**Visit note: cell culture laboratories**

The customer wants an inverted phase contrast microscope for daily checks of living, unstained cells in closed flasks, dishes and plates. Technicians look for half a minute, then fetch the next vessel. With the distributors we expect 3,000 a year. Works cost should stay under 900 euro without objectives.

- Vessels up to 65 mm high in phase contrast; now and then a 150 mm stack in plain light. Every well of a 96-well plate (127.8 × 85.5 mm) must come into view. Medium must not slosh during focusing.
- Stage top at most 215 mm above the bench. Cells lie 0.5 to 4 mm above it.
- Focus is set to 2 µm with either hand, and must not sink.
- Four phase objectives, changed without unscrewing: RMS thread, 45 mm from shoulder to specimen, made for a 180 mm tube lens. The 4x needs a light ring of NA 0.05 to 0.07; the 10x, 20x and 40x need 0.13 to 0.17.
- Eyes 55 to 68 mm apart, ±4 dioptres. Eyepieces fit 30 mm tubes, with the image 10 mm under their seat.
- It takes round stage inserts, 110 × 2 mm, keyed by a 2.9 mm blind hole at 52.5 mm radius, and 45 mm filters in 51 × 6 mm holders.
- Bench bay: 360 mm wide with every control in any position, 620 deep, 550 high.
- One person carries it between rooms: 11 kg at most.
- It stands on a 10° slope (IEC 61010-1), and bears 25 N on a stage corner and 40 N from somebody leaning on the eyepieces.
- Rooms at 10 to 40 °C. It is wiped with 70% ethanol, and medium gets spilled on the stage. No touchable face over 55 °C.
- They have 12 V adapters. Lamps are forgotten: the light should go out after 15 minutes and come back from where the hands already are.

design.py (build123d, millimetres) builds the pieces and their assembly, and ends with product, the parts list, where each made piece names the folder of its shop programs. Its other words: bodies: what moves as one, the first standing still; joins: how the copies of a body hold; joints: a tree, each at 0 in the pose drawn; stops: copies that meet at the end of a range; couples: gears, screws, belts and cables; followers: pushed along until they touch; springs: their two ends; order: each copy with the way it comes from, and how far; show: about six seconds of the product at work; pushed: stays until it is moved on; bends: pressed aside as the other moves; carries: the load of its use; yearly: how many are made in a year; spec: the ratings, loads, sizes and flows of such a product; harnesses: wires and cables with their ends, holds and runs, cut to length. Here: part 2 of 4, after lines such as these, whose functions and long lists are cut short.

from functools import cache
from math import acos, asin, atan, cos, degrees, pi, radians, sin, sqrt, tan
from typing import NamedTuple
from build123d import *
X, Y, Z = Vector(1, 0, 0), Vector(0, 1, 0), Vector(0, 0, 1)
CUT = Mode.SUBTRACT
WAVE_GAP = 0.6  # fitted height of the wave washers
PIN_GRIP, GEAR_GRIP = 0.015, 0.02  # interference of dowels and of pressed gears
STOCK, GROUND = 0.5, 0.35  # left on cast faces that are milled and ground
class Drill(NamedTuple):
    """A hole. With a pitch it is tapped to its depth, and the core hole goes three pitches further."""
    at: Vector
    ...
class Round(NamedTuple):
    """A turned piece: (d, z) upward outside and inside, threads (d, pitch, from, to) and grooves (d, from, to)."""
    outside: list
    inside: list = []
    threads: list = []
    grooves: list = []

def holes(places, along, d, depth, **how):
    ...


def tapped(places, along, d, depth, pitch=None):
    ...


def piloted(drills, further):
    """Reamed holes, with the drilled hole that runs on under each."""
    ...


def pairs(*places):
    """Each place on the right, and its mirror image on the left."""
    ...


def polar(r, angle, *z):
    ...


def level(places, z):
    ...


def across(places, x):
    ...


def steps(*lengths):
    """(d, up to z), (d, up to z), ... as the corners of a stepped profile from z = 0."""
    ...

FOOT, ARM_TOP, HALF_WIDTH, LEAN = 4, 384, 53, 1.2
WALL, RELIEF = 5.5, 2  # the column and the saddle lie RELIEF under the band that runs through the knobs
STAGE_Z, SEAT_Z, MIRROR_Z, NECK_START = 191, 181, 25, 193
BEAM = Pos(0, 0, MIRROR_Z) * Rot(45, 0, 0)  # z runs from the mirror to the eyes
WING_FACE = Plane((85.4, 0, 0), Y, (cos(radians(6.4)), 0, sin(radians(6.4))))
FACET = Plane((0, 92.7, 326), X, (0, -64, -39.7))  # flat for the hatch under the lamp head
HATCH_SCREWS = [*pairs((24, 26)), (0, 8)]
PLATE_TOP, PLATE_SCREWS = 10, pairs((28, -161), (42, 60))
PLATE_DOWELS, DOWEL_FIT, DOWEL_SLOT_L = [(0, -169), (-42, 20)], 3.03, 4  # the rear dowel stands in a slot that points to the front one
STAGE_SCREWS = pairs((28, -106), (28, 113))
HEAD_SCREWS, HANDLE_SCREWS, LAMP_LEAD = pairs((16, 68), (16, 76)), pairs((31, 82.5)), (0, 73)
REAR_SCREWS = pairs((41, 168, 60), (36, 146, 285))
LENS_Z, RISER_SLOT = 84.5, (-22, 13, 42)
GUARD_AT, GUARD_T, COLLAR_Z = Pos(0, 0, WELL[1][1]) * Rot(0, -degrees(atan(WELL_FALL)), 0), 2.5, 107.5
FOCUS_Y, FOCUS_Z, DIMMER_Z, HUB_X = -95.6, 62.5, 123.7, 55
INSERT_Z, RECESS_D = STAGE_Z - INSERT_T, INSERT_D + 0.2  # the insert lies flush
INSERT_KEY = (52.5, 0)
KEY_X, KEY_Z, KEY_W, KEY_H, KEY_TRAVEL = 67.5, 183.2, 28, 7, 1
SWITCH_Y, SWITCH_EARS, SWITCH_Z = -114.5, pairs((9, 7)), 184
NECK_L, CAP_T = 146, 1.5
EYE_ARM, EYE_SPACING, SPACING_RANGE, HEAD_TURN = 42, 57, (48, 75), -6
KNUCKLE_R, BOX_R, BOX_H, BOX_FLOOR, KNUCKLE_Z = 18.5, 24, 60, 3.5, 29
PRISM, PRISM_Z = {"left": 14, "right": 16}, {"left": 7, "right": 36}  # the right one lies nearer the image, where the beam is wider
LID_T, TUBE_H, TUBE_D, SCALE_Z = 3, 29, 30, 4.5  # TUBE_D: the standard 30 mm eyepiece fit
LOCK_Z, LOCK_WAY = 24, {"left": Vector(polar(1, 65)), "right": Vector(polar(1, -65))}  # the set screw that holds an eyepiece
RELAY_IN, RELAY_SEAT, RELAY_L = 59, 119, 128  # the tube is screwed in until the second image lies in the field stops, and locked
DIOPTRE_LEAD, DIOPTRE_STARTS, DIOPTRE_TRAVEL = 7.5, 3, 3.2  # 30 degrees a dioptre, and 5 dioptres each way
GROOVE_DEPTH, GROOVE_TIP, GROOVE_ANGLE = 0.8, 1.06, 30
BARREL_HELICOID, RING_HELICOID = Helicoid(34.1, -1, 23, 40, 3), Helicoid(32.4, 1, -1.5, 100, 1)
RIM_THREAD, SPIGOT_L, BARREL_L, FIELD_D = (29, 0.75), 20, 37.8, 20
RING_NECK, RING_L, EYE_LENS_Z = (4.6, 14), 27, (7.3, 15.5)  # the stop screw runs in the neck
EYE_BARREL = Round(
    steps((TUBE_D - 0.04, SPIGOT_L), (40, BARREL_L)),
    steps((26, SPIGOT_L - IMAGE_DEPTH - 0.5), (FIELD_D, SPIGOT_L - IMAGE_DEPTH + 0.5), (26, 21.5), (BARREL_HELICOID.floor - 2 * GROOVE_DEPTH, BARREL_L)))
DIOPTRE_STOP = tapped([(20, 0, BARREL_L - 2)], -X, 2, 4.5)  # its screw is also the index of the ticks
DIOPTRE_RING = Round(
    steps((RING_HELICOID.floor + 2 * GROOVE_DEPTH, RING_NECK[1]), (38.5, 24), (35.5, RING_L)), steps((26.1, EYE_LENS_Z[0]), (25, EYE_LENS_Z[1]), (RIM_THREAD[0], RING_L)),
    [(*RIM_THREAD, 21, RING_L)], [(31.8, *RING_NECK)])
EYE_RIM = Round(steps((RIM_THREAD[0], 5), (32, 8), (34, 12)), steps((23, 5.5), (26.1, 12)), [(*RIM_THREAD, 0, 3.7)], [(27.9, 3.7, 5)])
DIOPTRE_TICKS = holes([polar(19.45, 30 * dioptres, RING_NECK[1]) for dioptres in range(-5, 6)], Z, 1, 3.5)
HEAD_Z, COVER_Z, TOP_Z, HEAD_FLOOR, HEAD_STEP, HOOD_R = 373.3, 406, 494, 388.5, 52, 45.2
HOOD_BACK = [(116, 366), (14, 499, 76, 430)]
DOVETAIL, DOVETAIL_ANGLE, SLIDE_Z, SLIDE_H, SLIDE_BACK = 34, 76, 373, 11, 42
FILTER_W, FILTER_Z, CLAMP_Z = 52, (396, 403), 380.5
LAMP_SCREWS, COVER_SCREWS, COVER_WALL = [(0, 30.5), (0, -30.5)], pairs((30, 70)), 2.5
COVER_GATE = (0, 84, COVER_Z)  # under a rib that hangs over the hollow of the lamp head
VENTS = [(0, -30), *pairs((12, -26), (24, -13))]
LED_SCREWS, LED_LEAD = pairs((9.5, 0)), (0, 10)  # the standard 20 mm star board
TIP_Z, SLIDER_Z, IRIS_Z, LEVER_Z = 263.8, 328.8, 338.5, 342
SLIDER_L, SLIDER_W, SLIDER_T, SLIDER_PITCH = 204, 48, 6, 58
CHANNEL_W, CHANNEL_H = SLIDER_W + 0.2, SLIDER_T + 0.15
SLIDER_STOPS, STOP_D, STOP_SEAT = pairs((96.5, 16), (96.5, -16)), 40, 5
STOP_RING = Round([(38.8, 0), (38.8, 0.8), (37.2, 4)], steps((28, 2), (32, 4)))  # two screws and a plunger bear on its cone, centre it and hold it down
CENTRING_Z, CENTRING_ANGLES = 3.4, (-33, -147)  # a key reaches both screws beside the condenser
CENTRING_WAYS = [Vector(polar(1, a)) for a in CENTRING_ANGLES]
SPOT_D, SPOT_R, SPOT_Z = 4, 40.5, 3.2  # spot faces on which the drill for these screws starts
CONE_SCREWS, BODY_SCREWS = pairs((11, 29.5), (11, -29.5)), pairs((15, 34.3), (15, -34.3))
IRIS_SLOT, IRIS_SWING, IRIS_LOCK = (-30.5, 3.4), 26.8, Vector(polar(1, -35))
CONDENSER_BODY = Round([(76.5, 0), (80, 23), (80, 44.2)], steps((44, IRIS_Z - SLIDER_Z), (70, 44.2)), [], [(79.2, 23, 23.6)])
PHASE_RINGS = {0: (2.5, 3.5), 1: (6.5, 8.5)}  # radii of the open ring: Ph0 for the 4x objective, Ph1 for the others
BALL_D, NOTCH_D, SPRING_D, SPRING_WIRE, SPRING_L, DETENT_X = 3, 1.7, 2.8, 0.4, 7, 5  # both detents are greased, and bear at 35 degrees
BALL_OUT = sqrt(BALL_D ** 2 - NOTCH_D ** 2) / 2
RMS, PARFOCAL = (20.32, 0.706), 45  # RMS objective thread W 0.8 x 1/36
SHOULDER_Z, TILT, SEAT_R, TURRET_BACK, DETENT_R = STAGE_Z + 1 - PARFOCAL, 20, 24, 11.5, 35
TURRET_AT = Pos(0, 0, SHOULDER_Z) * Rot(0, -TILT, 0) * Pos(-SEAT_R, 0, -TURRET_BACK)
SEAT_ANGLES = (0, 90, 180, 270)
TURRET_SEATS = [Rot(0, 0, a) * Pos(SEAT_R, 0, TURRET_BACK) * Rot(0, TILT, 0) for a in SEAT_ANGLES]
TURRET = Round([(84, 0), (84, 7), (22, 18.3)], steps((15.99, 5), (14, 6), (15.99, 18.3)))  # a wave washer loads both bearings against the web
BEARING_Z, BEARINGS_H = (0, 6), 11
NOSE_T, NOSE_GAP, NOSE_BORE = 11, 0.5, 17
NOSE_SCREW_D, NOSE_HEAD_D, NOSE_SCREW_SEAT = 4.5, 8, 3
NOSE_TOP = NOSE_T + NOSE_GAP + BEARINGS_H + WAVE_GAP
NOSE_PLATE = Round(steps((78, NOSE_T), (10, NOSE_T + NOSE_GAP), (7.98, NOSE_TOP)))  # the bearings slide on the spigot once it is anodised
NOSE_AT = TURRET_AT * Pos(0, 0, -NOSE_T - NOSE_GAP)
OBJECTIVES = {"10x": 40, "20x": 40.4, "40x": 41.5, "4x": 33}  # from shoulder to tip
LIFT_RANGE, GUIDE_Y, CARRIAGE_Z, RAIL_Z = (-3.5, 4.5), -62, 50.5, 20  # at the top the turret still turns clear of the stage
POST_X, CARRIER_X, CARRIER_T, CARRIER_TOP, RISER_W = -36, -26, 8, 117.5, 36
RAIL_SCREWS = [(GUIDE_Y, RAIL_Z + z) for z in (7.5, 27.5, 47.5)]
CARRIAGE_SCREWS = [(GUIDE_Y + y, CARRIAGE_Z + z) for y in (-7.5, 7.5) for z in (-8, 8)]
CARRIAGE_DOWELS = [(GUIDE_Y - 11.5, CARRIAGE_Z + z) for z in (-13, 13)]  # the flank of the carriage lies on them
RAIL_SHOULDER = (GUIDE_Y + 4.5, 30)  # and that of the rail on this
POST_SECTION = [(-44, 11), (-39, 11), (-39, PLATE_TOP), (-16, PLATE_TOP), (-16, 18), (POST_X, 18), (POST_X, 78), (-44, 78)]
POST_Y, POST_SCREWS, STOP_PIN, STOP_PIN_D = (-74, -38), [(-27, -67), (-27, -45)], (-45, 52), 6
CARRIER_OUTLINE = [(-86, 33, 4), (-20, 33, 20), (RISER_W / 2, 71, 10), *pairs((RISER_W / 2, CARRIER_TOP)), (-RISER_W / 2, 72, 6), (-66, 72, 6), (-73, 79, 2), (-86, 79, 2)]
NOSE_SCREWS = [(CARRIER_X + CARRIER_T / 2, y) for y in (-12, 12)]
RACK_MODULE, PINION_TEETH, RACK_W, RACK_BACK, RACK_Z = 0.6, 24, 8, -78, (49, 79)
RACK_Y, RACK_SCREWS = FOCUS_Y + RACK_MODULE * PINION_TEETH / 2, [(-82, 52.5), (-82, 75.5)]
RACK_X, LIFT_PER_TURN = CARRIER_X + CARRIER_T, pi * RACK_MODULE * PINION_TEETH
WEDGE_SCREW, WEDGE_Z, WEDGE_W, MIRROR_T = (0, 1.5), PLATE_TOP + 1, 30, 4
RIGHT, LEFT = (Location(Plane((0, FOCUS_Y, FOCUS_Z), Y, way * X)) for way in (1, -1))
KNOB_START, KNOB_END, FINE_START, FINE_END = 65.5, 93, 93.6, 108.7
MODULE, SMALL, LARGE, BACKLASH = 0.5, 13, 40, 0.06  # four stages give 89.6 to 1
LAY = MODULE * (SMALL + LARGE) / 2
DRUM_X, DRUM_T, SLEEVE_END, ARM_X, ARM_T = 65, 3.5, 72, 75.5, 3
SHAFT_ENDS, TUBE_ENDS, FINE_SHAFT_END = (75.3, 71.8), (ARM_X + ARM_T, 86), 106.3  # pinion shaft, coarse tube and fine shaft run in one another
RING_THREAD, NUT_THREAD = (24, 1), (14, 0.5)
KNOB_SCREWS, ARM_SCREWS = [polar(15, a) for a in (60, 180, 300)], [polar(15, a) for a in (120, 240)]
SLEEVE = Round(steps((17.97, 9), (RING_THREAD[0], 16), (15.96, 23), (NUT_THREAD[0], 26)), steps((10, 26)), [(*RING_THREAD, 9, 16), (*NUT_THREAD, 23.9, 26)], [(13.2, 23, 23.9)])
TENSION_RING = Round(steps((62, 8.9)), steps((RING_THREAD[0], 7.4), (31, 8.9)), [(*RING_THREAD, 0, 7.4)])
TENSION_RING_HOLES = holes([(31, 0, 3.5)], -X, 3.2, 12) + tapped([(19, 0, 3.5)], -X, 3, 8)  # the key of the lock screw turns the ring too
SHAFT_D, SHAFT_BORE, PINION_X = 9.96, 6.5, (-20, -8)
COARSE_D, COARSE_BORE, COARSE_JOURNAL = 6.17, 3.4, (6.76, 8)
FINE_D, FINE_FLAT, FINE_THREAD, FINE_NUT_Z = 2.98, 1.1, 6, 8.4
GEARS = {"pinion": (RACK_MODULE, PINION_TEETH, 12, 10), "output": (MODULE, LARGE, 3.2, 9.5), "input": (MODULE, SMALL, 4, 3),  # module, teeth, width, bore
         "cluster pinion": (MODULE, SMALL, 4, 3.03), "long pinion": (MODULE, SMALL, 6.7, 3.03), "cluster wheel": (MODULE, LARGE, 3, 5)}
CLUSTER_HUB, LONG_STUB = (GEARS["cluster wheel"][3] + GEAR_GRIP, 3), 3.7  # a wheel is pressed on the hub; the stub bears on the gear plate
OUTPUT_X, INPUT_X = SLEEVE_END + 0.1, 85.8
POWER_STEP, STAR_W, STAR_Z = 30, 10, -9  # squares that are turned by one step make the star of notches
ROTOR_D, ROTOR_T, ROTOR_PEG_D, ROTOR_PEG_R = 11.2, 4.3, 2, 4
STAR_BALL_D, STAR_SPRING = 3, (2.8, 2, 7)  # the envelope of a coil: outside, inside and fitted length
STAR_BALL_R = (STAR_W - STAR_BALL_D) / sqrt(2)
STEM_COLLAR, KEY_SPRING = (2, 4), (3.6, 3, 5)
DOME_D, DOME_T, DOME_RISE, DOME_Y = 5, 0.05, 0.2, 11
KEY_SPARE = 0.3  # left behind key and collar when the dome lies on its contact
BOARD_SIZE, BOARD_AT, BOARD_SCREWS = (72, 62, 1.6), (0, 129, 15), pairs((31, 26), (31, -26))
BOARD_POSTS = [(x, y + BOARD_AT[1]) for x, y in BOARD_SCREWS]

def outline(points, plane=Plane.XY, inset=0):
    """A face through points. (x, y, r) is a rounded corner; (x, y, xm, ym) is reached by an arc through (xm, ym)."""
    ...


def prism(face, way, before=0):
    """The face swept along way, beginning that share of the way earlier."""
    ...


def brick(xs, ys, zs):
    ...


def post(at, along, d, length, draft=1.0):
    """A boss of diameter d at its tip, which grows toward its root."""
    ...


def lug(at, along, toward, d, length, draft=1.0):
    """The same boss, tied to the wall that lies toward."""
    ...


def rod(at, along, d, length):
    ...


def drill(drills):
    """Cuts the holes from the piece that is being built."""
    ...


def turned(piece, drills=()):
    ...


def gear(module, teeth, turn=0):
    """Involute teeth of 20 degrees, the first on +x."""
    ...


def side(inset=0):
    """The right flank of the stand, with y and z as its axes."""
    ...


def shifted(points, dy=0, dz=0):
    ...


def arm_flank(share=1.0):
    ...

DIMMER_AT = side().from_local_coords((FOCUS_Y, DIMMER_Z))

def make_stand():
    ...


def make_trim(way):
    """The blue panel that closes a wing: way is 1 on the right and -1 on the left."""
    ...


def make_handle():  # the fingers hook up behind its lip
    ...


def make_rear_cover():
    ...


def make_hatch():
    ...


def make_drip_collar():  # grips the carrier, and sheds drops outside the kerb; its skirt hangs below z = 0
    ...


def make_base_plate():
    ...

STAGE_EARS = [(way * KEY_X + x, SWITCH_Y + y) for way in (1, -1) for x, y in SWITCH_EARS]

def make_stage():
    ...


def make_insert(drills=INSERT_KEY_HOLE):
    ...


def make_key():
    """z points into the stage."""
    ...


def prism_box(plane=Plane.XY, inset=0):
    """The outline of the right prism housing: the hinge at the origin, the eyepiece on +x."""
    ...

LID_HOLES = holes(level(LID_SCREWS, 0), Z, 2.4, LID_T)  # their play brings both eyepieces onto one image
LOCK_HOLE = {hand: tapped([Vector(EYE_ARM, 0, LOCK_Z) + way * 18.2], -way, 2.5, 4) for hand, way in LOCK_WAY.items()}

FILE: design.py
@cache
def lid_casting(hand):
    with BuildPart() as part:
        extrude(prism_box(Plane.XY.offset(-STOCK), 0.2), LID_T + STOCK, taper=2)
        add(post((EYE_ARM, 0, TUBE_H + STOCK), -Z, 35.6, TUBE_H))
        if hand == "left":
            add(post((0, 0, -STOCK), Z, 38.8, LID_T + STOCK, 2), mode=CUT)
            mirror(about=Plane.XZ, mode=Mode.REPLACE)
        else:
            add(post((0, 0, SCALE_Z), -Z, 35.6, SCALE_Z - 1))
            add(post((0, 0, SCALE_Z - 3), -Z, 29, SCALE_Z, 3), mode=CUT)
        add(post((EYE_ARM, 0, TUBE_H + STOCK), -Z, TUBE_D - 2, TUBE_H + 2 * STOCK), mode=CUT)
    return part.part


def make_lid(hand):
    with BuildPart() as part:
        add(lid_casting(hand))
        add(brick((-70, 70), (-70, 70), (0, TUBE_H)), mode=Mode.INTERSECT)
        add(rod((EYE_ARM, 0, 0), Z, TUBE_D, TUBE_H), mode=CUT)
        drill(LID_HOLES + LOCK_HOLE[hand])
    return part.part


SCALE_TICKS = [(polar(11.5, a), polar(14.5, a)) for a in (-15, 0, 15, 30, 45, 70, 110, 135, 150, 165, 180, 195)]


def make_scale():
    with BuildPart() as part:
        add(rod((0, 0, 0), Z, 33, 1))
        with BuildSketch(Plane.XY.offset(1)):
            for a, b in SCALE_TICKS:
                SlotCenterPoint((Vector(a) + Vector(b)) / 2, b, 0.3)
        extrude(amount=-0.3, mode=CUT)
    return part.part


def make_focusing(piece, helicoid, drills):
    """The eyepiece barrel or its dioptre ring."""
    floor, flare = helicoid.floor / 2, tan(radians(GROOVE_ANGLE / 2))
    section = outline([(floor + helicoid.side * rise, way * (GROOVE_TIP / 2 + rise * flare)) for rise, way in ((0, -1), (1, -1), (1, 1), (0, 1))], Plane.XZ)
    with BuildPart() as one_turn:
        with BuildLine():
            Helix(DIOPTRE_LEAD, DIOPTRE_LEAD, floor)
        sweep(section, is_frenet=True)
    with BuildPart() as part:
        add(turned(piece))
        for k in range(helicoid.turns):
            with Locations((0, 0, helicoid.z + k * DIOPTRE_LEAD)), PolarLocations(0, DIOPTRE_STARTS, helicoid.angle):
                add(one_turn.part, mode=CUT)
        drill(drills)
    return part.part


def hood(low, high, inset=0):
    """The body that lamp head and lamp cover share."""
    with BuildPart() as part:
        r = HOOD_R - inset
        with BuildSketch(Plane.XY.offset(370)):
            add(outline([(r, 125), (-r, 125), (-r, 0), (r, 0, 0, -r)]))
        extrude(amount=high - 370, taper=LEAN)
        split(bisect_by=Plane.XY.offset(low))
        add(prism(outline([*shifted(HOOD_BACK, -1.1 * inset, -0.5 * inset), (130, 499), (130, 366)], Plane.YZ), (60, 0, 0), 1), mode=CUT)
    return part.part


def rounded_hood(low, high, inset=0):
    with BuildPart() as part:
        add(hood(360, TOP_Z - inset, inset))
        back = part.faces().filter_by(GeomType.CYLINDER).sort_by(SortBy.AREA)[-1]
        top = part.faces().sort_by(Axis.Z)[-1]
        fillet([e for e in back.edges() + top.edges() if e.center().Z > 380], 5 - inset)
        add(brick((-60, 60), (-60, 130), (low, high)), mode=Mode.INTERSECT)
    return part.part


def groove(z0, half0, z1, half1, y1=60):
    return prism(outline([(-half0, z0), (half0, z0), (half1, z1), (-half1, z1)], Plane.XZ.offset(50)), (0, 50 + y1, 0))


def filter_window(way):
    with BuildPart() as part:
        with BuildSketch(Plane((way * 30, 0, sum(FILTER_Z) / 2 + 0.3), Y, way * X)):
            RectangleRounded(FILTER_W - 0.5, FILTER_Z[1] - FILTER_Z[0] - 0.3, 0.8)
        extrude(amount=18, taper=-1)
    return part.part


def head_pockets():  # cored from below
    with BuildPart() as back:
        extrude(outline([(40, 90), (40, 106), (-40, 106), (-40, 90)], Plane.XY.offset(380)), 24, taper=2)
        add(prism(outline([*shifted(HOOD_BACK, -3.5, -1.5), (130, 499), (130, 366)], Plane.YZ), (60, 0, 0), 1), mode=CUT)
    with BuildPart() as cheeks:
        with BuildSketch(Plane.XY.offset(HEAD_Z)):
            with Locations(*pairs((40.4, 25.5))):
                RectangleRounded(4, 45, 1.5)
            with Locations(*pairs((39.3, -10))):
                RectangleRounded(3.6, 14, 1.5)
        extrude(amount=12, taper=2)
    return [back.part, cheeks.part]


@cache
def head_casting():
    top = COVER_Z + STOCK
    with BuildPart() as part:
        add(rounded_hood(HEAD_Z, top))
        add(prism(outline([(HEAD_STEP - 0.6, 370), (HEAD_STEP, ARM_TOP - STOCK), (130, ARM_TOP - STOCK), (130, 370)], Plane.YZ), (60, 0, 0), 1), mode=CUT)
        add(groove(370, DOVETAIL - 0.6, SLIDE_Z + SLIDE_H - STOCK, DOVETAIL - 1), mode=CUT)
        with BuildPart(mode=CUT):
            extrude(outline([(41, 87), (-41, 87), (-41, 0), (41, 0, 0, -41)], Plane.XY.offset(top)), HEAD_FLOOR - top, taper=2)
            for way in (1, -1):
                guide = [(23.7, HEAD_FLOOR), (24, FILTER_Z[0]), (26, FILTER_Z[0]), (26.3, top), (28.6, top), (29.2, HEAD_FLOOR)]
                add(prism(outline([(way * y, z) for y, z in guide], Plane.YZ), (60, 0, 0), 1), mode=CUT)
            add([post((*at, top), -Z, 6.4, 19, 1.5) for at in LAMP_SCREWS] + [post((*at, top), -Z, 5, 19, 2) for at in pairs((26.8, -30.6))] + [lug((x, y, top), -Z, (x, 0, 0), 6.4, 19, 1.5) for x, y in COVER_SCREWS], mode=CUT)
        add([post((0, 0, 380), Z, 41, 12, 2), filter_window(1), filter_window(-1), *head_pockets()], mode=CUT)
    return part.part


CLAMP_HOLE = tapped([(45.2, 0, CLAMP_Z)], -X, 4, 11)
HEAD_TOP_HOLES = [*tapped(level(LAMP_SCREWS + COVER_SCREWS, COVER_Z), -Z, 3, 8), *holes(level(HEAD_SCREWS + HANDLE_SCREWS, HEAD_FLOOR), -Z, 4.5, 6), *holes([(*LAMP_LEAD, HEAD_FLOOR)], -Z, 10, 6)]
SLIDE_STOP = holes([(14, SLIDE_BACK + 1.5, SLIDE_Z + SLIDE_H)], Z, 3 - PIN_GRIP, 5, fit=True)
dovetail = lambda z, play=0: DOVETAIL + (z - SLIDE_Z) / tan(radians(DOVETAIL_ANGLE)) - play


def make_head():
    with BuildPart() as part:
        add(head_casting())
        split(bisect_by=Plane.XY.offset(COVER_Z), keep=Keep.BOTTOM)
        add(brick((-60, 60), (HEAD_STEP + 0.5, 130), (380, ARM_TOP)), mode=CUT)
        add(groove(SLIDE_Z, dovetail(SLIDE_Z), SLIDE_Z + SLIDE_H, dovetail(SLIDE_Z + SLIDE_H)), mode=CUT)
        drill(HEAD_TOP_HOLES + SLIDE_STOP + CLAMP_HOLE)
    return part.part


def make_lamp_cover():
    with BuildPart() as part:
        add(rounded_hood(COVER_Z, TOP_Z + 1))
        with BuildPart(mode=CUT):
            add(rounded_hood(COVER_Z - 1, TOP_Z, COVER_WALL))
            add([post((*at, COVER_Z), Z, 10, 50) for at in COVER_SCREWS], mode=CUT)  # screw wells
            add(lug(COVER_GATE, Z, Y, 2.4, 20, 0.5), mode=CUT)
        add([post((*at, COVER_Z + 2), Z, 6.4, 50, 0.7) for at in COVER_SCREWS] + [rod((*at, COVER_Z), Z, 3.4, 3) for at in COVER_SCREWS], mode=CUT)
        with BuildSketch(Plane.XY.offset(TOP_Z - 3)):
            for x, y in VENTS:
                SlotCenterPoint((x, (y + 9) / 2), (x, y), 2.4)
        extrude(amount=4, taper=-2, mode=CUT)
    return part.part


SLIDE_SECTION = [(way * dovetail(SLIDE_Z + z, 0.1), z) for way, z in ((-1, 0), (1, 0), (1, SLIDE_H - 0.1), (-1, SLIDE_H - 0.1))]
SLIDE_PLAN = [polar(45, -150), (*polar(45, -30), 0, -45), (39, 50), (-39, 50)]
SLIDE_HOLES = holes(level(BODY_SCREWS, SLIDE_H - 0.1), -Z, 3.4, SLIDE_H) + holes(level(BODY_SCREWS, SLIDE_H - 0.1), -Z, 6, 4.9)


def make_condenser_slide():
    with BuildPart() as part:
        add(prism(outline(SLIDE_SECTION, Plane.XZ.offset(46)), (0, 46 + SLIDE_BACK, 0)))
        extrude(outline(SLIDE_PLAN), SLIDE_H, mode=Mode.INTERSECT)
        add(rod((0, 0, 0), Z, 44, SLIDE_H), mode=CUT)
        drill(SLIDE_HOLES)
    return part.part


BODY_TOP_HOLES = [*tapped(level(BODY_SCREWS, 44.2), -Z, 3, 7), *holes(level(CONE_SCREWS, IRIS_Z - SLIDER_Z), -Z, 6, 3.7)]
BODY_FOOT_HOLES = holes(level(CONE_SCREWS, 0), Z, 3.4, 7)
BODY_SIDE_HOLES = [*tapped([IRIS_LOCK * 39.4 + Z * (LEVER_Z - SLIDER_Z)], -IRIS_LOCK, 3, 5.5), *holes([(DETENT_X, 38.6, SLIDER_T / 2)], -Y, BALL_D + 0.03, 15, fit=True), *tapped([(DETENT_X, 38.6, SLIDER_T / 2)], -Y, 4, 6.6)]
CONE_HOLES = tapped(level(CONE_SCREWS, 65), -Z, 3, 7)


def make_condenser_body():
    with BuildPart() as part:
        add(turned(CONDENSER_BODY, BODY_TOP_HOLES + BODY_FOOT_HOLES + BODY_SIDE_HOLES))
        add(brick((-45, 45), (-CHANNEL_W / 2, CHANNEL_W / 2), (0, CHANNEL_H)), mode=CUT)
        add(brick((-45, 45), (-45, IRIS_SLOT[0]), [LEVER_Z - SLIDER_Z + way * IRIS_SLOT[1] / 2 for way in (-1, 1)]), mode=CUT)
    return part.part


SLIDER_SEATS = [(k * SLIDER_PITCH, 0) for k in (-1, 0, 1)]
SLIDER_HOLES = tapped(level(SLIDER_STOPS, SLIDER_T), -Z, 2, SLIDER_T + 1)
SLIDER_NOTCHES = holes([(x + DETENT_X, SLIDER_W / 2, SLIDER_T) for x, _ in SLIDER_SEATS], -Z, NOTCH_D, SLIDER_T)
CENTRING_SPOTS = [Drill(Vector(at) + way * SPOT_R, way, SPOT_D, 7) for at in level(SLIDER_SEATS[:2], SPOT_Z) for way in CENTRING_WAYS]
CENTRING_HOLES = [
    *(h for at in level(SLIDER_SEATS[:2], CENTRING_Z) for way in CENTRING_WAYS for h in holes([Vector(at) + way * SPOT_R], -way, 3.2, SPOT_R - 28) + tapped([Vector(at) + way * 28], -way, 3, 9)),
    *holes([(x, SLIDER_W / 2, CENTRING_Z) for x, _ in SLIDER_SEATS[:2]], -Y, 3 - PIN_GRIP, 5, fit=True),
]


def slider_outline():
    with BuildSketch() as sketch:
        RectangleRounded(SLIDER_L, SLIDER_W, 2)
        with GridLocations(166, SLIDER_W + 19, 2, 2):  # finger grips
            Circle(12, mode=CUT)
    return sketch.face()


def make_slider():
    with BuildPart() as part:
        extrude(slider_outline(), SLIDER_T)
        drill([*holes(level(SLIDER_SEATS, SLIDER_T), -Z, STOP_D - 4, SLIDER_T), *holes(level(SLIDER_SEATS, SLIDER_T), -Z, STOP_D + 0.1, STOP_SEAT), *SLIDER_HOLES, *SLIDER_NOTCHES, *CENTRING_SPOTS, *CENTRING_HOLES])
    return part.part


def make_phase_stop(number):
    with BuildPart() as part:
        with BuildSketch() as ring:
            Circle(PHASE_RINGS[number][1])
            Circle(PHASE_RINGS[number][0], mode=CUT)
            with PolarLocations(10, 3):
                Rectangle(20, 0.6, mode=CUT)
        with BuildSketch():
            Circle(STOP_RING.inside[-1][0] / 2 - 0.1)
            add(ring.sketch, mode=CUT)
        extrude(part.pending_faces[-1], 0.5)
    return part.part


SEAT_AXES = [Plane(seat) for seat in TURRET_SEATS]
TURRET_NOTCHES = holes([polar(DETENT_R, a, 0) for a in SEAT_ANGLES], Z, NOTCH_D, 1.5)
TURRET_HOLES = [
    *(h for p in SEAT_AXES for h in (Drill(p.origin + p.z_dir * 4, -p.z_dir, 25, 4, flat=True), *tapped([p.origin], -p.z_dir, RMS[0], 5.5, RMS[1]), Drill(p.origin, -p.z_dir, NOSE_BORE, 17))),
    *TURRET_NOTCHES,
]
UPRIGHT = Plane(NOSE_AT.inverse())
POCKET_DEPTH = SPRING_L + BALL_D / 2 + BALL_OUT - NOSE_GAP
NOSE_TAP = tapped([(0, 0, NOSE_TOP)], -Z, 4, 9)
NOSE_HOLES = [
    Drill(UPRIGHT.from_local_coords((*at, CARRIER_TOP + z)), UPRIGHT.z_dir, d, 21)
    for places, d, z in (([(0, 0)], NOSE_BORE, 0), (NOSE_SCREWS, NOSE_SCREW_D, 0), (NOSE_SCREWS, NOSE_HEAD_D, NOSE_SCREW_SEAT)) for at in places]
DETENT_POCKET = holes([(DETENT_R, 0, NOSE_T)], -Z, BALL_D + 0.03, POCKET_DEPTH, fit=True)
NOSE_SLOT = ((CARRIER_X, CARRIER_X + CARRIER_T + 0.3), (-45, 45), (105, CARRIER_TOP))  # its left wall lies on the face that the carriage bears on


def make_nose_plate():
    with BuildPart() as part:
        add(turned(NOSE_PLATE, NOSE_TAP + NOSE_HOLES + DETENT_POCKET))
        add(NOSE_AT.inverse() * brick(*NOSE_SLOT), mode=CUT)
    return part.part


CARRIER_HOLES = [
    *holes(across(CARRIAGE_SCREWS, RACK_X), -X, 3.4, CARRIER_T), *holes(across(CARRIAGE_SCREWS, RACK_X), -X, 6, 2.5), *tapped(across(RACK_SCREWS, RACK_X), -X, 3, CARRIER_T + 1),
    *holes(across(CARRIAGE_DOWELS, RACK_X), -X, 3 - PIN_GRIP, CARRIER_T, fit=True),
]
CARRIER_END_HOLES = tapped(level(NOSE_SCREWS, CARRIER_TOP), -Z, 4, 9)
STOP_SLOT, STOP_SLOT_W = [(STOP_PIN[0], STOP_PIN[1] - lift) for lift in LIFT_RANGE], STOP_PIN_D + 0.1


def make_carrier():
    with BuildPart() as part:
        with BuildSketch(Plane.YZ.offset(CARRIER_X)):
            add(outline(CARRIER_OUTLINE))
            SlotCenterPoint((Vector(STOP_SLOT[0]) + Vector(STOP_SLOT[1])) / 2, STOP_SLOT[0], STOP_SLOT_W, mode=CUT)
        extrude(amount=CARRIER_T)
        drill(CARRIER_HOLES + CARRIER_END_HOLES)
    return part.part


POST_HOLES = [*holes(across(RAIL_SCREWS, POST_X - 8), X, 4.5, 8), *holes(across(RAIL_SCREWS, POST_X - 8), X, 8, 3.6), *holes(across([STOP_PIN], POST_X - 8), X, STOP_PIN_D - PIN_GRIP, 9, fit=True)]
POST_FOOT_HOLES = tapped(level(POST_SCREWS, PLATE_TOP), Z, 4, 10)


def make_guide_post():
    with BuildPart() as part:
        add(prism(outline(POST_SECTION, Plane.XZ.offset(-POST_Y[0])), Y * (POST_Y[1] - POST_Y[0])))
        add(brick((POST_X, POST_X + 1), (RAIL_SHOULDER[0], POST_Y[1]), (RAIL_SHOULDER[1], POST_SECTION[-1][1])))
        drill(POST_HOLES + POST_FOOT_HOLES)
    return part.part


RACK_HOLES = holes(across(RACK_SCREWS, RACK_X), X, 4, RACK_W)  # their play sets the mesh


def make_rack():
    m, slope = RACK_MODULE, tan(radians(20))
    half = lambda depth: pi * m / 4 + BACKLASH / 2 - depth * slope
    with BuildPart() as part:
        add(brick((RACK_X, RACK_X + RACK_W), (RACK_Y - m, RACK_BACK), RACK_Z))
        with BuildSketch(Plane.YZ.offset(RACK_X)):
            with Locations([(RACK_Y, FOCUS_Z + k * pi * m) for k in range(-8, 10)]):
                Polygon((-m, -half(-m)), (1.25 * m, -half(1.25 * m)), (1.25 * m, half(1.25 * m)), (-m, half(-m)), align=None)
        extrude(amount=RACK_W, mode=CUT)
        drill(RACK_HOLES)
    return part.part


MIRROR_AT = Pos(0, 0, MIRROR_Z) * Rot(22.5, 0, 0) * Pos(0, 0, -MIRROR_T)
WEDGE_HOLES = tapped([(*WEDGE_SCREW, WEDGE_Z)], Z, 3, 6.5)


def make_mirror_wedge():
    with BuildPart() as part:
        with Locations((0, MIRROR_AT.position.Y, WEDGE_Z + 15)):
            Box(WEDGE_W, WEDGE_W, 30)
        split(bisect_by=Plane(MIRROR_AT), keep=Keep.BOTTOM)
        drill(WEDGE_HOLES)
    return part.part


SHAFT_ROUNDS = [  # (d, from, to); the output wheel is pressed against a shoulder
    (GEARS["output"][3] + GEAR_GRIP, -SHAFT_ENDS[0], -OUTPUT_X), (SHAFT_D, -OUTPUT_X, PINION_X[0]), (GEARS["pinion"][3] + GEAR_GRIP, *PINION_X), (SHAFT_D, PINION_X[1], SHAFT_ENDS[1])]
SHAFT_HOLES = holes([(0, 0, -SHAFT_ENDS[0])], Z, 6.8, 6, fit=True)
COARSE_ROUNDS = [(COARSE_JOURNAL[0], -TUBE_ENDS[0], COARSE_JOURNAL[1] - TUBE_ENDS[0]), (COARSE_D, COARSE_JOURNAL[1] - TUBE_ENDS[0], TUBE_ENDS[1])]
COARSE_HOLES = [Drill(Z * z, way * Z, 4.6, 5.5, fit=True) for z, way in ((-TUBE_ENDS[0], 1), (TUBE_ENDS[1], -1))]
COARSE_FLAT = (2.7, 73, 79)  # for the set screw of the knob hub
FINE_ROUNDS = [  # the input pinion is pressed against a collar
    (FINE_D, -FINE_SHAFT_END, -INPUT_X - 5), (3.7, -INPUT_X - 5, -INPUT_X - 4), (GEARS["input"][3] + GEAR_GRIP / 2, -INPUT_X - 4, -INPUT_X), (FINE_D, -INPUT_X, FINE_SHAFT_END)]
PULLER_HOLES = tapped(pairs((7, 0, 0)), Z, 2.5, 4.2)  # two screws draw the output wheel off


def make_pinion_shaft():
    with BuildPart() as part:
        add([rod(Z * start, Z, d, end - start) for d, start, end in SHAFT_ROUNDS])
        Hole(SHAFT_BORE / 2)
        drill(SHAFT_HOLES)
    return part.part


def make_coarse_tube():  # ties the right coarse knob to the gear plate
    with BuildPart() as part:
        add([rod(Z * start, Z, d, end - start) for d, start, end in COARSE_ROUNDS])
        Hole(COARSE_BORE / 2)
        add(brick((COARSE_FLAT[0], 6), (-6, 6), COARSE_FLAT[1:]), mode=CUT)
        drill(piloted(COARSE_HOLES, 0.8))
    return part.part


ARM_BORE = holes([(0, 0, 0)], Z, 6.8, ARM_T + 1, fit=True)


def make_drive_arm(drills=ARM_BORE):
    with BuildPart() as part:
        with BuildSketch():
            Circle(8)
            for at in ARM_SCREWS:
                SlotCenterPoint(Vector(at) / 2, at, 10)
            with Locations(ARM_SCREWS):
                Circle(1.7, mode=CUT)
        extrude(amount=ARM_T)
        drill(drills)
    return part.part


def make_fine_shaft():
    with BuildPart() as part:
        add([rod(Z * start, Z, d, end - start) for d, start, end in FINE_ROUNDS])
        add([rod(Z * way * FINE_SHAFT_END, Z * -way, 3, FINE_THREAD) for way in (1, -1)])
        add([brick((FINE_FLAT, 2), (-2, 2), sorted((way * FINE_START, way * 110))) for way in (1, -1)], mode=CUT)
    return part.part


def make_gear(name, drills=()):
    module, teeth, width, bore = GEARS[name]
    with BuildPart() as part:
        extrude(gear(module, teeth), width)
        drill([*holes([(0, 0, 0)], Z, bore, width), *drills])
    return part.part


def make_cluster_pinion(name, stub=0):
    *_, width, bore = GEARS[name]
    with BuildPart() as part:
        add([Pos(0, 0, stub) * make_gear(name), tube(CLUSTER_HUB[0], bore, stub + width + CLUSTER_HUB[1])])
    return part.part


def make_friction_washer():
    return turned(Round(steps((20, 0.5)), steps((16.2, 0.5))))


def flutes(count, r, width, low, high, slope):
    """Grip grooves that run out through the knob's face."""
    with PolarLocations(0, count):
        add(Solid.make_cone(width / 2, width / 2 + 0.15, high - low, Plane((r, 0, low), z_dir=(-slope, 0, 1))), mode=CUT)


def make_coarse_knob():
    length = KNOB_END - KNOB_START
    with BuildPart() as part:
        with BuildSketch(Plane.XZ):
            add(outline([(0, length - 3), (23.5, length - 3, 1), (27.6, 20, 1), (28.4, 0), (31, 0), (30.2, 22, 1.5), (25, length, 1.5), (0, length)]))
        revolve(axis=Axis.Z)
        flutes(30, 31.3, 2.2, 2.5, 24, 0.036)
        add([post((*at, DRUM_X + DRUM_T - KNOB_START), Z, 6.2, length - 5, 0.7) for at in KNOB_SCREWS] + [post((LAY, 0, length - 3.7), Z, 6.5, 1)])
        add([*(post((*at, length), -Z, 2.7, length, 0.6) for at in KNOB_SCREWS), post((LAY, 0, length - 1.7), -Z, 3.05, 4, 0.6)], mode=CUT)
        drill([*holes(level(KNOB_SCREWS, length), -Z, 4.8, 2.8), *holes([(0, 0, length)], -Z, 4.2, 3)])
    return part.part


def make_fine_knob():
    length = FINE_END - FINE_START
    with BuildPart() as part:
        with BuildSketch(Plane.XZ):
            add(outline([(0, 1), (3.5, 1), (3.6, FINE_NUT_Z - 2.2, 0.8), (11.4, FINE_NUT_Z - 2.2, 1), (11.6, length - 2.5, 0.8), (16.8, length - 2.5, 1), (17.4, 0), (19.5, 0), (18.8, length, 1.5),
                         (9.5, length), (9.5, length - 3), (9.3, length - 3), (9.2, FINE_NUT_Z), (0, FINE_NUT_Z)]))
        revolve(axis=Axis.Z)
        flutes(36, 19.7, 1.3, 3, length + 1, 0.046)
        add(post((0, 0, FINE_NUT_Z), -Z, FINE_D + 0.04, FINE_NUT_Z, 0.55) & brick((-2, FINE_FLAT + 0.02), (-2, 2), (0, 12)), mode=CUT)
    return part.part


def make_small_knob():
    with BuildPart() as part:
        with BuildSketch(Plane.XZ):
            add(outline([(0, 7), (4.4, 7), (4.6, 13.5), (6.3, 13.5), (7.6, 0), (9.7, 0), (8, 16, 1.5), (0, 16)]))
        revolve(axis=Axis.Z)
        flutes(16, 9.6, 1.2, 4, 17, 0.106)
        add(post((0, 0, 13.5), -Z, 5.82, 7, 0.55), mode=CUT)  # the knurl of the 6 mm shaft cuts into it
    return part.part


def make_spring():  # the envelope of a coil
    return tube(SPRING_D, SPRING_D - 2 * SPRING_WIRE, SPRING_L)


def make_board():
    with BuildPart() as part:
        Box(*BOARD_SIZE, align=(Align.CENTER, Align.CENTER, Align.MIN))
        drill(holes(level(BOARD_SCREWS, 0), Z, 3.2, 2))
    return part.part


# Bought parts, to their outer sizes
HEADS = {"ISO4762": {2.5: (4.5, 2.5), 3: (5.5, 3), 4: (7, 4), 5: (8.5, 5)}, "ISO7380": {3: (5.7, 1.65)}, "ISO7045": {2: (4, 1.6), 2.5: (5, 2.1), 3: (5.6, 2.4)}}
SCREWS = {
    "Plate screw": ("ISO10642", 3, 12), "Post screw": ("ISO10642", 4, 12), "Wedge screw": ("ISO10642", 3, 12), "Board screw": ("ISO7045", 3, 12),
    "Rail screw": ("ISO4762", 4, 10), "Carriage screw": ("ISO4762", 3, 8), "Rack screw": ("ISO4762", 3, 16), "Nose screw": ("ISO4762", 4, 10),
    "Turret screw": ("ISO4762", 4, 8), "Knob screw": ("ISO4762", 2.5, 25), "Hub screw": ("ISO4026", 4, 8), "Stage screw": ("ISO4762", 4, 10),
    "Switch screw": ("ISO7045", 2, 5), "Tie screw": ("ISO4762", 5, 120), "Flange screw": ("ISO4762", 2.5, 10), "Lid screw": ("ISO7045", 2, 8),
    "Head screw": ("ISO4762", 4, 12), "Lamp screw": ("ISO4762", 3, 8), "LED screw": ("ISO7045", 2.5, 6), "Cover screw": ("ISO4762", 3, 8),
    "Hatch screw": ("ISO7380", 3, 6), "Rear screw": ("ISO7045", 3, 8), "Body screw": ("ISO4762", 3, 12), "Cone screw": ("ISO4762", 3, 12),
    "Iris screw": ("ISO4026", 3, 4), "Detent screw": ("ISO4026", 4, 4), "Clamp screw": ("ISO4026", 4, 8), "Stop screw": ("ISO7045", 2, 5),
    "Ring screw": ("ISO4026", 3, 6), "Arm screw": ("ISO4762", 3, 14), "Handle screw": ("ISO4762", 4, 16), "Tilt screw": ("ISO4026", 3, 6),
    "Sink screw": ("ISO4026", 2.5, 4), "Centring screw": ("ISO4026", 3, 8), "Eyepiece screw": ("ISO4026", 2.5, 3), "Dioptre screw": ("ISO4026", 2, 3),
}


@cache
def screw(name):
    kind, d, length = SCREWS[name]
    with BuildPart() as part:
        add(rod((0, 0, 0), -Z, d, length))
        if kind == "ISO10642":
            add(Solid.make_cone(1.12 * d, d / 2, 0.62 * d, Plane((0, 0, 0), z_dir=-Z)))
        elif kind in HEADS:
            add(rod((0, 0, 0), Z, *HEADS[kind][d]))
    return part.part


def screws(name, places, out, frame=Location()):
    """Screws whose heads bear at the places and face out."""
    return [frame * Plane(at, z_dir=out).location * screw(name) for at in places]


def tube(d, bore, length):
    with BuildPart() as part:
        add(rod((0, 0, 0), Z, d, length))
        if bore:
            add(rod((0, 0, 0), Z, bore, length), mode=CUT)
    return part.part


def wave_washer(d, bore):
    """Its envelope, 0.2 higher than the gap that it is pressed into."""
    return Pos(0, 0, -0.1) * tube(d, bore, WAVE_GAP + 0.2)


def plug(d):
    """A ribbed plug under z = 0; its ribs stand 0.25 proud, and are drawn as pressed flat"""
    return rod((0, 0, 0), -Z, d + 0.08, 2.6) - rod((0, 0, -1), -Z, d - 2.4, 2)


def lens(d, edge, crown):
    """A flat land on z = 0 and z = edge, with the curved face above, or below if crown is negative."""
    r, top = d / 2 - 1.6, edge if crown > 0 else 0
    with BuildPart() as part:
        with BuildSketch(Plane.XZ):
            add(outline([(0, edge - top), (d / 2, edge - top), (d / 2, top), (r, top), (0, top + crown, r / 2, top + 0.77 * crown)]))
        revolve(axis=Axis.Z)
    return part.part


def glass_prism(hand):
    z, top, half = PRISM_Z[hand], PRISM_Z[hand] + PRISM[hand], PRISM[hand] / 2
    section = [(-half, z), (EYE_ARM - half, z), (EYE_ARM + half, top), (-half if hand == "left" else half, top)]
    if hand == "left":  # a block on the way out gives both eyes the same length of glass
        section[3:3] = [(EYE_ARM + half, top + PRISM["right"]), (EYE_ARM - half, top + PRISM["right"]), (EYE_ARM - half, top)]
    return prism(outline(section, Plane.XZ), Y * half, 1)


def objective(length):
    return turned(Round([(RMS[0], -4.5), (RMS[0], 0), (24, 0), (24, length - 14), (21, length - 13), (21, length - 5), (13, length)], [(9, -4.5), (9, 5), (0, 5), (0, length - 1), (7, length - 1), (7, length)]))


def rail_section(play=0):
    flank = [(0, 4.5), (3.5, 4.5), (4.5, 3.5), (5.5, 4.5), (6.5, 4.5)]
    return outline([(POST_X + x, GUIDE_Y + way * y) for way in (1, -1) for x, y in flank[::way]], Plane.XY.offset(RAIL_Z), -play)


def guide_rail():
    with BuildPart() as part:
        extrude(rail_section(), 55)
        drill(holes(across(RAIL_SCREWS, POST_X), X, 4, 6.5))
    return part.part


def guide_carriage():
    with BuildPart() as part:
        add(brick((POST_X + 2, CARRIER_X), (GUIDE_Y - 10, GUIDE_Y + 10), (CARRIAGE_Z - 19.9, CARRIAGE_Z + 19.9)))
        extrude(rail_section(0.02), 55, mode=CUT)
        drill(holes(across(CARRIAGE_SCREWS, CARRIER_X), -X, 3, 3))
    return part.part


def panel_body():
    """Potentiometer or rotary switch; z = 0 is the outside of the wall."""
    return turned(Round([(16, -WALL - 9), (16, -WALL), (7, -WALL), (7, 3.5)], [(0, -WALL - 9), (0, -10), (8, -10), (8, -7.9), (4.05, -7.9), (4.05, 3.5)]))


def panel_shaft():
    return turned(Round([(7.8, -9.95), (7.8, -7.95), (4, -7.95), (4, 3.6), (6, 3.6), (6, 14)]))  # the knurl is left off

def main_switch():
    """The ball clicks into a star of twelve notches; the slot for the rotor's peg leaves it two of them."""
    with BuildPart() as part:
        add(panel_body())
        with BuildSketch(Plane.XY.offset(STAR_Z)):
            for angle in range(0, 90, POWER_STEP):
                Rectangle(STAR_W, STAR_W, rotation=45 + angle)
        extrude(amount=ROTOR_T / 2 + 0.05, both=True, mode=CUT)
        with BuildSketch(Plane.XY.offset(STAR_Z)):
            SlotArc(Edge.make_circle(ROTOR_PEG_R, start_angle=90 - POWER_STEP, end_angle=90), ROTOR_PEG_D + 0.1)
        extrude(amount=-ROTOR_T / 2 - 1.4, mode=CUT)
    return part.part


def main_switch_shaft():
    """Its rotor carries the spring and the ball in a cross hole."""
    with BuildPart() as part:
        add(panel_shaft())
        with Locations((0, 0, STAR_Z)):
            Cylinder(ROTOR_D / 2, ROTOR_T)
        add(rod((0, ROTOR_PEG_R, STAR_Z), -Z, ROTOR_PEG_D, ROTOR_T / 2 + 1.2))
        add(rod((STAR_BALL_R - STAR_BALL_D / 2 - STAR_SPRING[2], 0, STAR_Z), X, STAR_BALL_D + 0.06, ROTOR_D), mode=CUT)
    return part.part


def nut(flats, d, height):
    with BuildPart() as part:
        with BuildSketch():
            RegularPolygon(flats / 2, 6, major_radius=False)
            Circle(d / 2, mode=CUT)
        extrude(amount=height)
    return part.part


def plunger():
    return rod((0, 0, 0), -Y, 3, 4) + rod((0, 0, 0), -Y, 1.6, 4.8)


def switch_body():
    ear = SWITCH_Z - KEY_Z
    with BuildPart() as part:
        add([brick((-6, 6), (KEY_SPARE, 14), (-3.5, 3.5)), brick((-11.5, 11.5), (4, 10), (ear - 2, ear))])
        drill([*holes(level(SWITCH_EARS, ear), -Z, 2.2, 2), *holes([(0, 0, 0)], Y, 3.06, 3), *holes([(0, STEM_COLLAR[0], 0)], Y, 5, STEM_COLLAR[1] - STEM_COLLAR[0] + KEY_TRAVEL + KEY_SPARE)])
        add(rod((0, STEM_COLLAR[1], 0), Y, KEY_SPRING[0] + 0.2, KEY_SPRING[2]), mode=CUT)
        add([rod((0, DOME_Y, 0), -Y, DOME_D + 0.06, 1), rod((0, 0, 0), Y, 1.7, DOME_Y)], mode=CUT)
    return part.part


def switch_stem():
    """The spring lies behind its collar, and its pin has snapped the dome flat at the end of the stroke."""
    with BuildPart() as part:
        add([rod((0, -7.5, 0), Y, 3, 10), rod((0, STEM_COLLAR[0], 0), Y, 4.9, STEM_COLLAR[1] - STEM_COLLAR[0])])
        add(rod((0, 0, 0), Y, 1.5, DOME_Y - DOME_T - KEY_TRAVEL))
    return part.part


def snap_dome():
    r = DOME_D / 2
    with BuildPart() as part:
        with BuildSketch(Plane.XZ):
            add(outline([(0, DOME_RISE), (r, 0, r / 2, 0.75 * DOME_RISE), (r, DOME_T), (0, DOME_RISE + DOME_T, r / 2, 0.75 * DOME_RISE + DOME_T)]))
        revolve(axis=Axis.Z)
    return part.part


def iris_case():
    window_edge = polar(50, -90 + IRIS_SWING + 4)
    with BuildPart() as part:
        add(tube(69.9, 44, 8))
        add(rod((0, 0, 1.45), Z, 64.1, 4.1), mode=CUT)
        extrude(outline([(0, 0), (-window_edge[0], window_edge[1]), window_edge], Plane.XY.offset(1.45)), 4.1, mode=CUT)
    return part.part


def iris_ring():
    return tube(64, 44, 4) - rod((32, 0, 2), -X, 3, 4)


def led():
    with BuildPart() as part:
        with BuildSketch():
            RegularPolygon(10, 6, major_radius=False)
            for x, y in LED_SCREWS:
                SlotCenterPoint((1.2 * x, y), (x, y), 3, mode=CUT)
        extrude(amount=-1.6)
        add(rod((0, 0, 0), -Z, 7, 4))
        with Locations((0, 0, -4)):
            Sphere(2.6)
    return part.part


def tie_mount():
    return brick((-6, 6), (-6, 6), (0, 1)) + brick((-4, 4), (-2, 2), (1, 3.5)) - brick((-1.6, 1.6), (-3, 3), (1, 2.5))


def foot():
    return Solid.make_cone(8, 6.7, FOOT, Plane((0, 0, 0), z_dir=-Z))


# Places
HALF_SWING = degrees(asin(EYE_SPACING / 2 / EYE_ARM))
NECK_AT = BEAM * Pos(0, 0, NECK_START)
FLANGE_AT = NECK_AT * Pos(0, 0, NECK_L - 8)
ARMS = {hand: FLANGE_AT * Pos(0, 0, 14) * Rot(0, 0, HEAD_TURN - 90 + way * HALF_SWING) for hand, way in (("left", -1), ("right", 1))}
EYES = [arm * Pos(EYE_ARM, 0, BOX_H + TUBE_H) * Rot(0, 0, turn) for arm, turn in zip(ARMS.values(), (150, 53))]
RINGS = [eye * Pos(0, 0, BARREL_L - SPIGOT_L + DIOPTRE_TRAVEL - RING_NECK[1]) for eye in EYES]
LOCKS = [Plane(ARMS[hand] * Plane(Vector(EYE_ARM, 0, BOX_H + LOCK_Z) + way * (TUBE_D / 2 + 2.98), z_dir=way).location) for hand, way in LOCK_WAY.items()]
KNUCKLES = [ARMS["left"], ARMS["right"] * Pos(0, 0, KNUCKLE_Z)]
RELAY_AT = NECK_AT * Pos(0, 0, -RELAY_IN)
DIALS = [Plane((way * DIMMER_AT.X, DIMMER_AT.Y, DIMMER_AT.Z), Y, (way * side().z_dir.X, 0, side().z_dir.Z)).location for way in (1, -1)]
WINGS = [WING_FACE.location, Plane((-WING_FACE.origin.X, 0, 0), -Y, (-WING_FACE.z_dir.X, 0, WING_FACE.z_dir.Z)).location]
KEYS = pairs((KEY_X, SWITCH_Y, KEY_Z))
KEY_SPRINGS_AT = [Plane(Vector(at) + Y * (STEM_COLLAR[1] + KEY_SPRING[2]), z_dir=-Y).location for at in KEYS]
STAR_BALL_AT = DIALS[1] * Plane((STAR_BALL_R, 0, STAR_Z), z_dir=X).location
STAR_SPRING_AT = STAR_BALL_AT * Pos(0, 0, -STAR_BALL_D / 2 - STAR_SPRING[2])
LAMP_AT = Pos(0, 0, COVER_Z)
LEVER_AT = Pos(0, 0, LEVER_Z) * Rot(0, 0, -90 + IRIS_SWING)
BALL_AT = [NOSE_AT * Pos(DETENT_R, 0, NOSE_T + NOSE_GAP - BALL_OUT), Plane((DETENT_X, SLIDER_W / 2 + BALL_OUT, SLIDER_Z + SLIDER_T / 2), z_dir=-Y).location]
SPRING_AT = [ball * Pos(0, 0, -BALL_D / 2 - SPRING_L) for ball in BALL_AT]
STOPS_AT = [Pos(*at, SLIDER_Z) for at in SLIDER_SEATS[:2]]
CLAMP_AT = (dovetail(CLAMP_Z + 1.55, 0.1) + 8, 0, CLAMP_Z)
CLUSTERS = [LEFT * Pos(off, 0, x) * Rot(0, 0, turn) for off, x, turn in ((LAY, 82.1, 180), (0, 78.6, 0), (LAY, 75, 180))]
MOUNTS = [Plane(side(WALL).from_local_coords(at), Y, -side().z_dir) for at in ((-48, 116), (25, 95), (98, 48))]
MOUNTS += [Plane(arm_flank().from_local_coords(at), arm_flank().y_dir, -arm_flank().z_dir) for at in ((40, 255), (52, 180), (52, 100))]
FEET = pairs((37, -149, FOOT), (72, 128, FOOT))

if __name__ == "__main__":
    sleeve, ring, coarse_knob, fine_knob, small_knob = turned(SLEEVE), turned(TENSION_RING, TENSION_RING_HOLES), make_coarse_knob(), make_fine_knob(), make_small_knob()
    cluster_pinion, cluster_wheel = make_cluster_pinion("cluster pinion"), make_gear("cluster wheel")
    eye_barrel, dioptre_ring = make_focusing(EYE_BARREL, BARREL_HELICOID, DIOPTRE_STOP), make_focusing(DIOPTRE_RING, RING_HELICOID, DIOPTRE_TICKS)
    eye_rim, key = turned(EYE_RIM), make_key()
    assembly = Compound(children=[
        Location() * make_stand(),  # Stand-1
        WINGS[0] * make_trim(1),  # Right trim-1
        WINGS[1] * make_trim(-1),  # Left trim-1
        Location() * make_rear_cover(),  # Rear cover-1
        *screws("Rear screw", [Vector(at) + Y * 2 for at in REAR_SCREWS], Y),  # Rear screw
        Location() * make_handle(),  # Handle-1
        *screws("Handle screw", level(HANDLE_SCREWS, HEAD_FLOOR), Z),  # Handle screw
        FACET.location * make_hatch(),  # Hatch-1
        *screws("Hatch screw", level(HATCH_SCREWS, 1), Z, FACET.location),  # Hatch screw
        Location() * make_base_plate(),  # Base plate-1
        *screws("Plate screw", level(PLATE_SCREWS, FOOT + 0.09), -Z),  # Plate screw
        *[Pos(*at, PLATE_TOP - 5) * tube(3, 0, 12) for at in PLATE_DOWELS],  # Plate dowel
        *[Pos(at) * foot() for at in FEET],  # Foot
        Pos(BOARD_AT) * make_board(),  # Control board-1
        *[Pos(*at, PLATE_TOP) * tube(6, 3.2, BOARD_AT[2] - PLATE_TOP) for at in BOARD_POSTS],  # Board spacer
        *screws("Board screw", level(BOARD_POSTS, BOARD_AT[2] + BOARD_SIZE[2]), Z),  # Board screw
        *[at.location * tie_mount() for at in MOUNTS],  # Tie mount
        DIALS[0] * panel_body(),  # Potentiometer-1
        DIALS[0] * panel_shaft(),  # Potentiometer shaft-1
        DIALS[1] * main_switch(),  # Main switch-1
        DIALS[1] * main_switch_shaft(),  # Main switch shaft-1
        STAR_BALL_AT * Sphere(STAR_BALL_D / 2),  # Main switch ball-1
        STAR_SPRING_AT * tube(*STAR_SPRING),  # Main switch spring-1
        *[dial * nut(10, 7, 2) for dial in DIALS],  # Panel nut
        *[dial * Pos(0, 0, 0.5) * small_knob for dial in DIALS],  # Small knob
        Location() * make_stage(),  # Stage-1
        *screws("Stage screw", level(STAGE_SCREWS, SEAT_Z - 5), -Z),  # Stage screw
        Pos(0, 0, INSERT_Z) * make_insert(),  # Stage insert-1
        Pos(*INSERT_KEY, INSERT_Z - 5) * tube(2.5, 0, 6),  # Insert pin-1
        *[Pos(at) * switch_body() for at in KEYS],  # Key switch
        *[Pos(at) * switch_stem() for at in KEYS],  # Key switch stem
        *[at * tube(*KEY_SPRING) for at in KEY_SPRINGS_AT],  # Key switch spring
        *[Plane(Vector(at) + Y * DOME_Y, z_dir=-Y).location * snap_dome() for at in KEYS],  # Key switch dome
        *[Plane(Vector(at) - Y * (8 + KEY_TRAVEL), X, Y).location * key for at in KEYS],  # Light key
        *screws("Switch screw", level(STAGE_EARS, SWITCH_Z - 2), -Z),  # Switch screw
        Location() * make_guide_post(),  # Guide post-1
        *screws("Post screw", level(POST_SCREWS, FOOT + 0.12), -Z),  # Post screw
        Location() * guide_rail(),  # Guide rail-1
        Location() * guide_carriage(),  # Guide carriage-1
        *screws("Rail screw", across(RAIL_SCREWS, POST_X - 4.4), -X),  # Rail screw
        Plane((POST_X - 8, *STOP_PIN), z_dir=X).location * tube(STOP_PIN_D, 0, 26),  # Stop pin-1
        Location() * make_carrier(),  # Carrier-1
        *screws("Carriage screw", across(CARRIAGE_SCREWS, RACK_X - 2.5), X),  # Carriage screw
        *[Plane(at, z_dir=-X).location * tube(3, 0, 12) for at in across(CARRIAGE_DOWELS, RACK_X)],  # Carriage dowel
        Pos(RISER_SLOT[0], 0, COLLAR_Z) * make_drip_collar(),  # Drip collar-1
        Location() * make_rack(),  # Rack-1
        *screws("Rack screw", across(RACK_SCREWS, RACK_X + RACK_W), X),  # Rack screw
        NOSE_AT * make_nose_plate(),  # Nosepiece plate-1
        *screws("Nose screw", level(NOSE_SCREWS, CARRIER_TOP + NOSE_SCREW_SEAT), Z),  # Nose screw
        TURRET_AT * turned(TURRET, TURRET_HOLES),  # Turret-1
        *[TURRET_AT * Pos(0, 0, z) * tube(10.9, 8, 5) for z in BEARING_Z],  # Bearing inner ring
        *[TURRET_AT * Pos(0, 0, z) * tube(16, 11, 5) for z in BEARING_Z],  # Bearing outer ring
        TURRET_AT * Pos(0, 0, BEARINGS_H) * wave_washer(10.8, 8.2),  # Turret wave washer-1
        NOSE_AT * Pos(0, 0, NOSE_TOP) * tube(12, 4.3, 1),  # Turret washer-1
        *screws("Turret screw", [(0, 0, NOSE_TOP + 1)], Z, NOSE_AT),  # Turret screw
        TURRET_AT * Pos(0, 0, TURRET.outside[-1][1]) * plug(15.99),  # Turret cap-1
        *[at * Sphere(BALL_D / 2) for at in BALL_AT],  # Detent ball
        *[at * make_spring() for at in SPRING_AT],  # Detent spring
        TURRET_AT * TURRET_SEATS[0] * objective(OBJECTIVES["10x"]),  # Objective 10x-1
        TURRET_AT * TURRET_SEATS[1] * objective(OBJECTIVES["20x"]),  # Objective 20x-1
        TURRET_AT * TURRET_SEATS[2] * objective(OBJECTIVES["40x"]),  # Objective 40x-1
        TURRET_AT * TURRET_SEATS[3] * objective(OBJECTIVES["4x"]),  # Objective 4x-1
        *[end * Pos(0, 0, HUB_X - 9) * sleeve for end in (LEFT, RIGHT)],  # Bearing sleeve
        *[end * Pos(0, 0, HUB_X + 0.5) * ring for end in (LEFT, RIGHT)],  # Tension ring
        *[s for end in (LEFT, RIGHT) for s in screws("Ring screw", [(RING_THREAD[0] / 2 + 6, 0, HUB_X + 4)], X, end)],  # Ring screw
        LEFT * Pos(0, 0, DRUM_X - 1.5 - WAVE_GAP) * wave_washer(30, 17),  # Focus wave washer-1
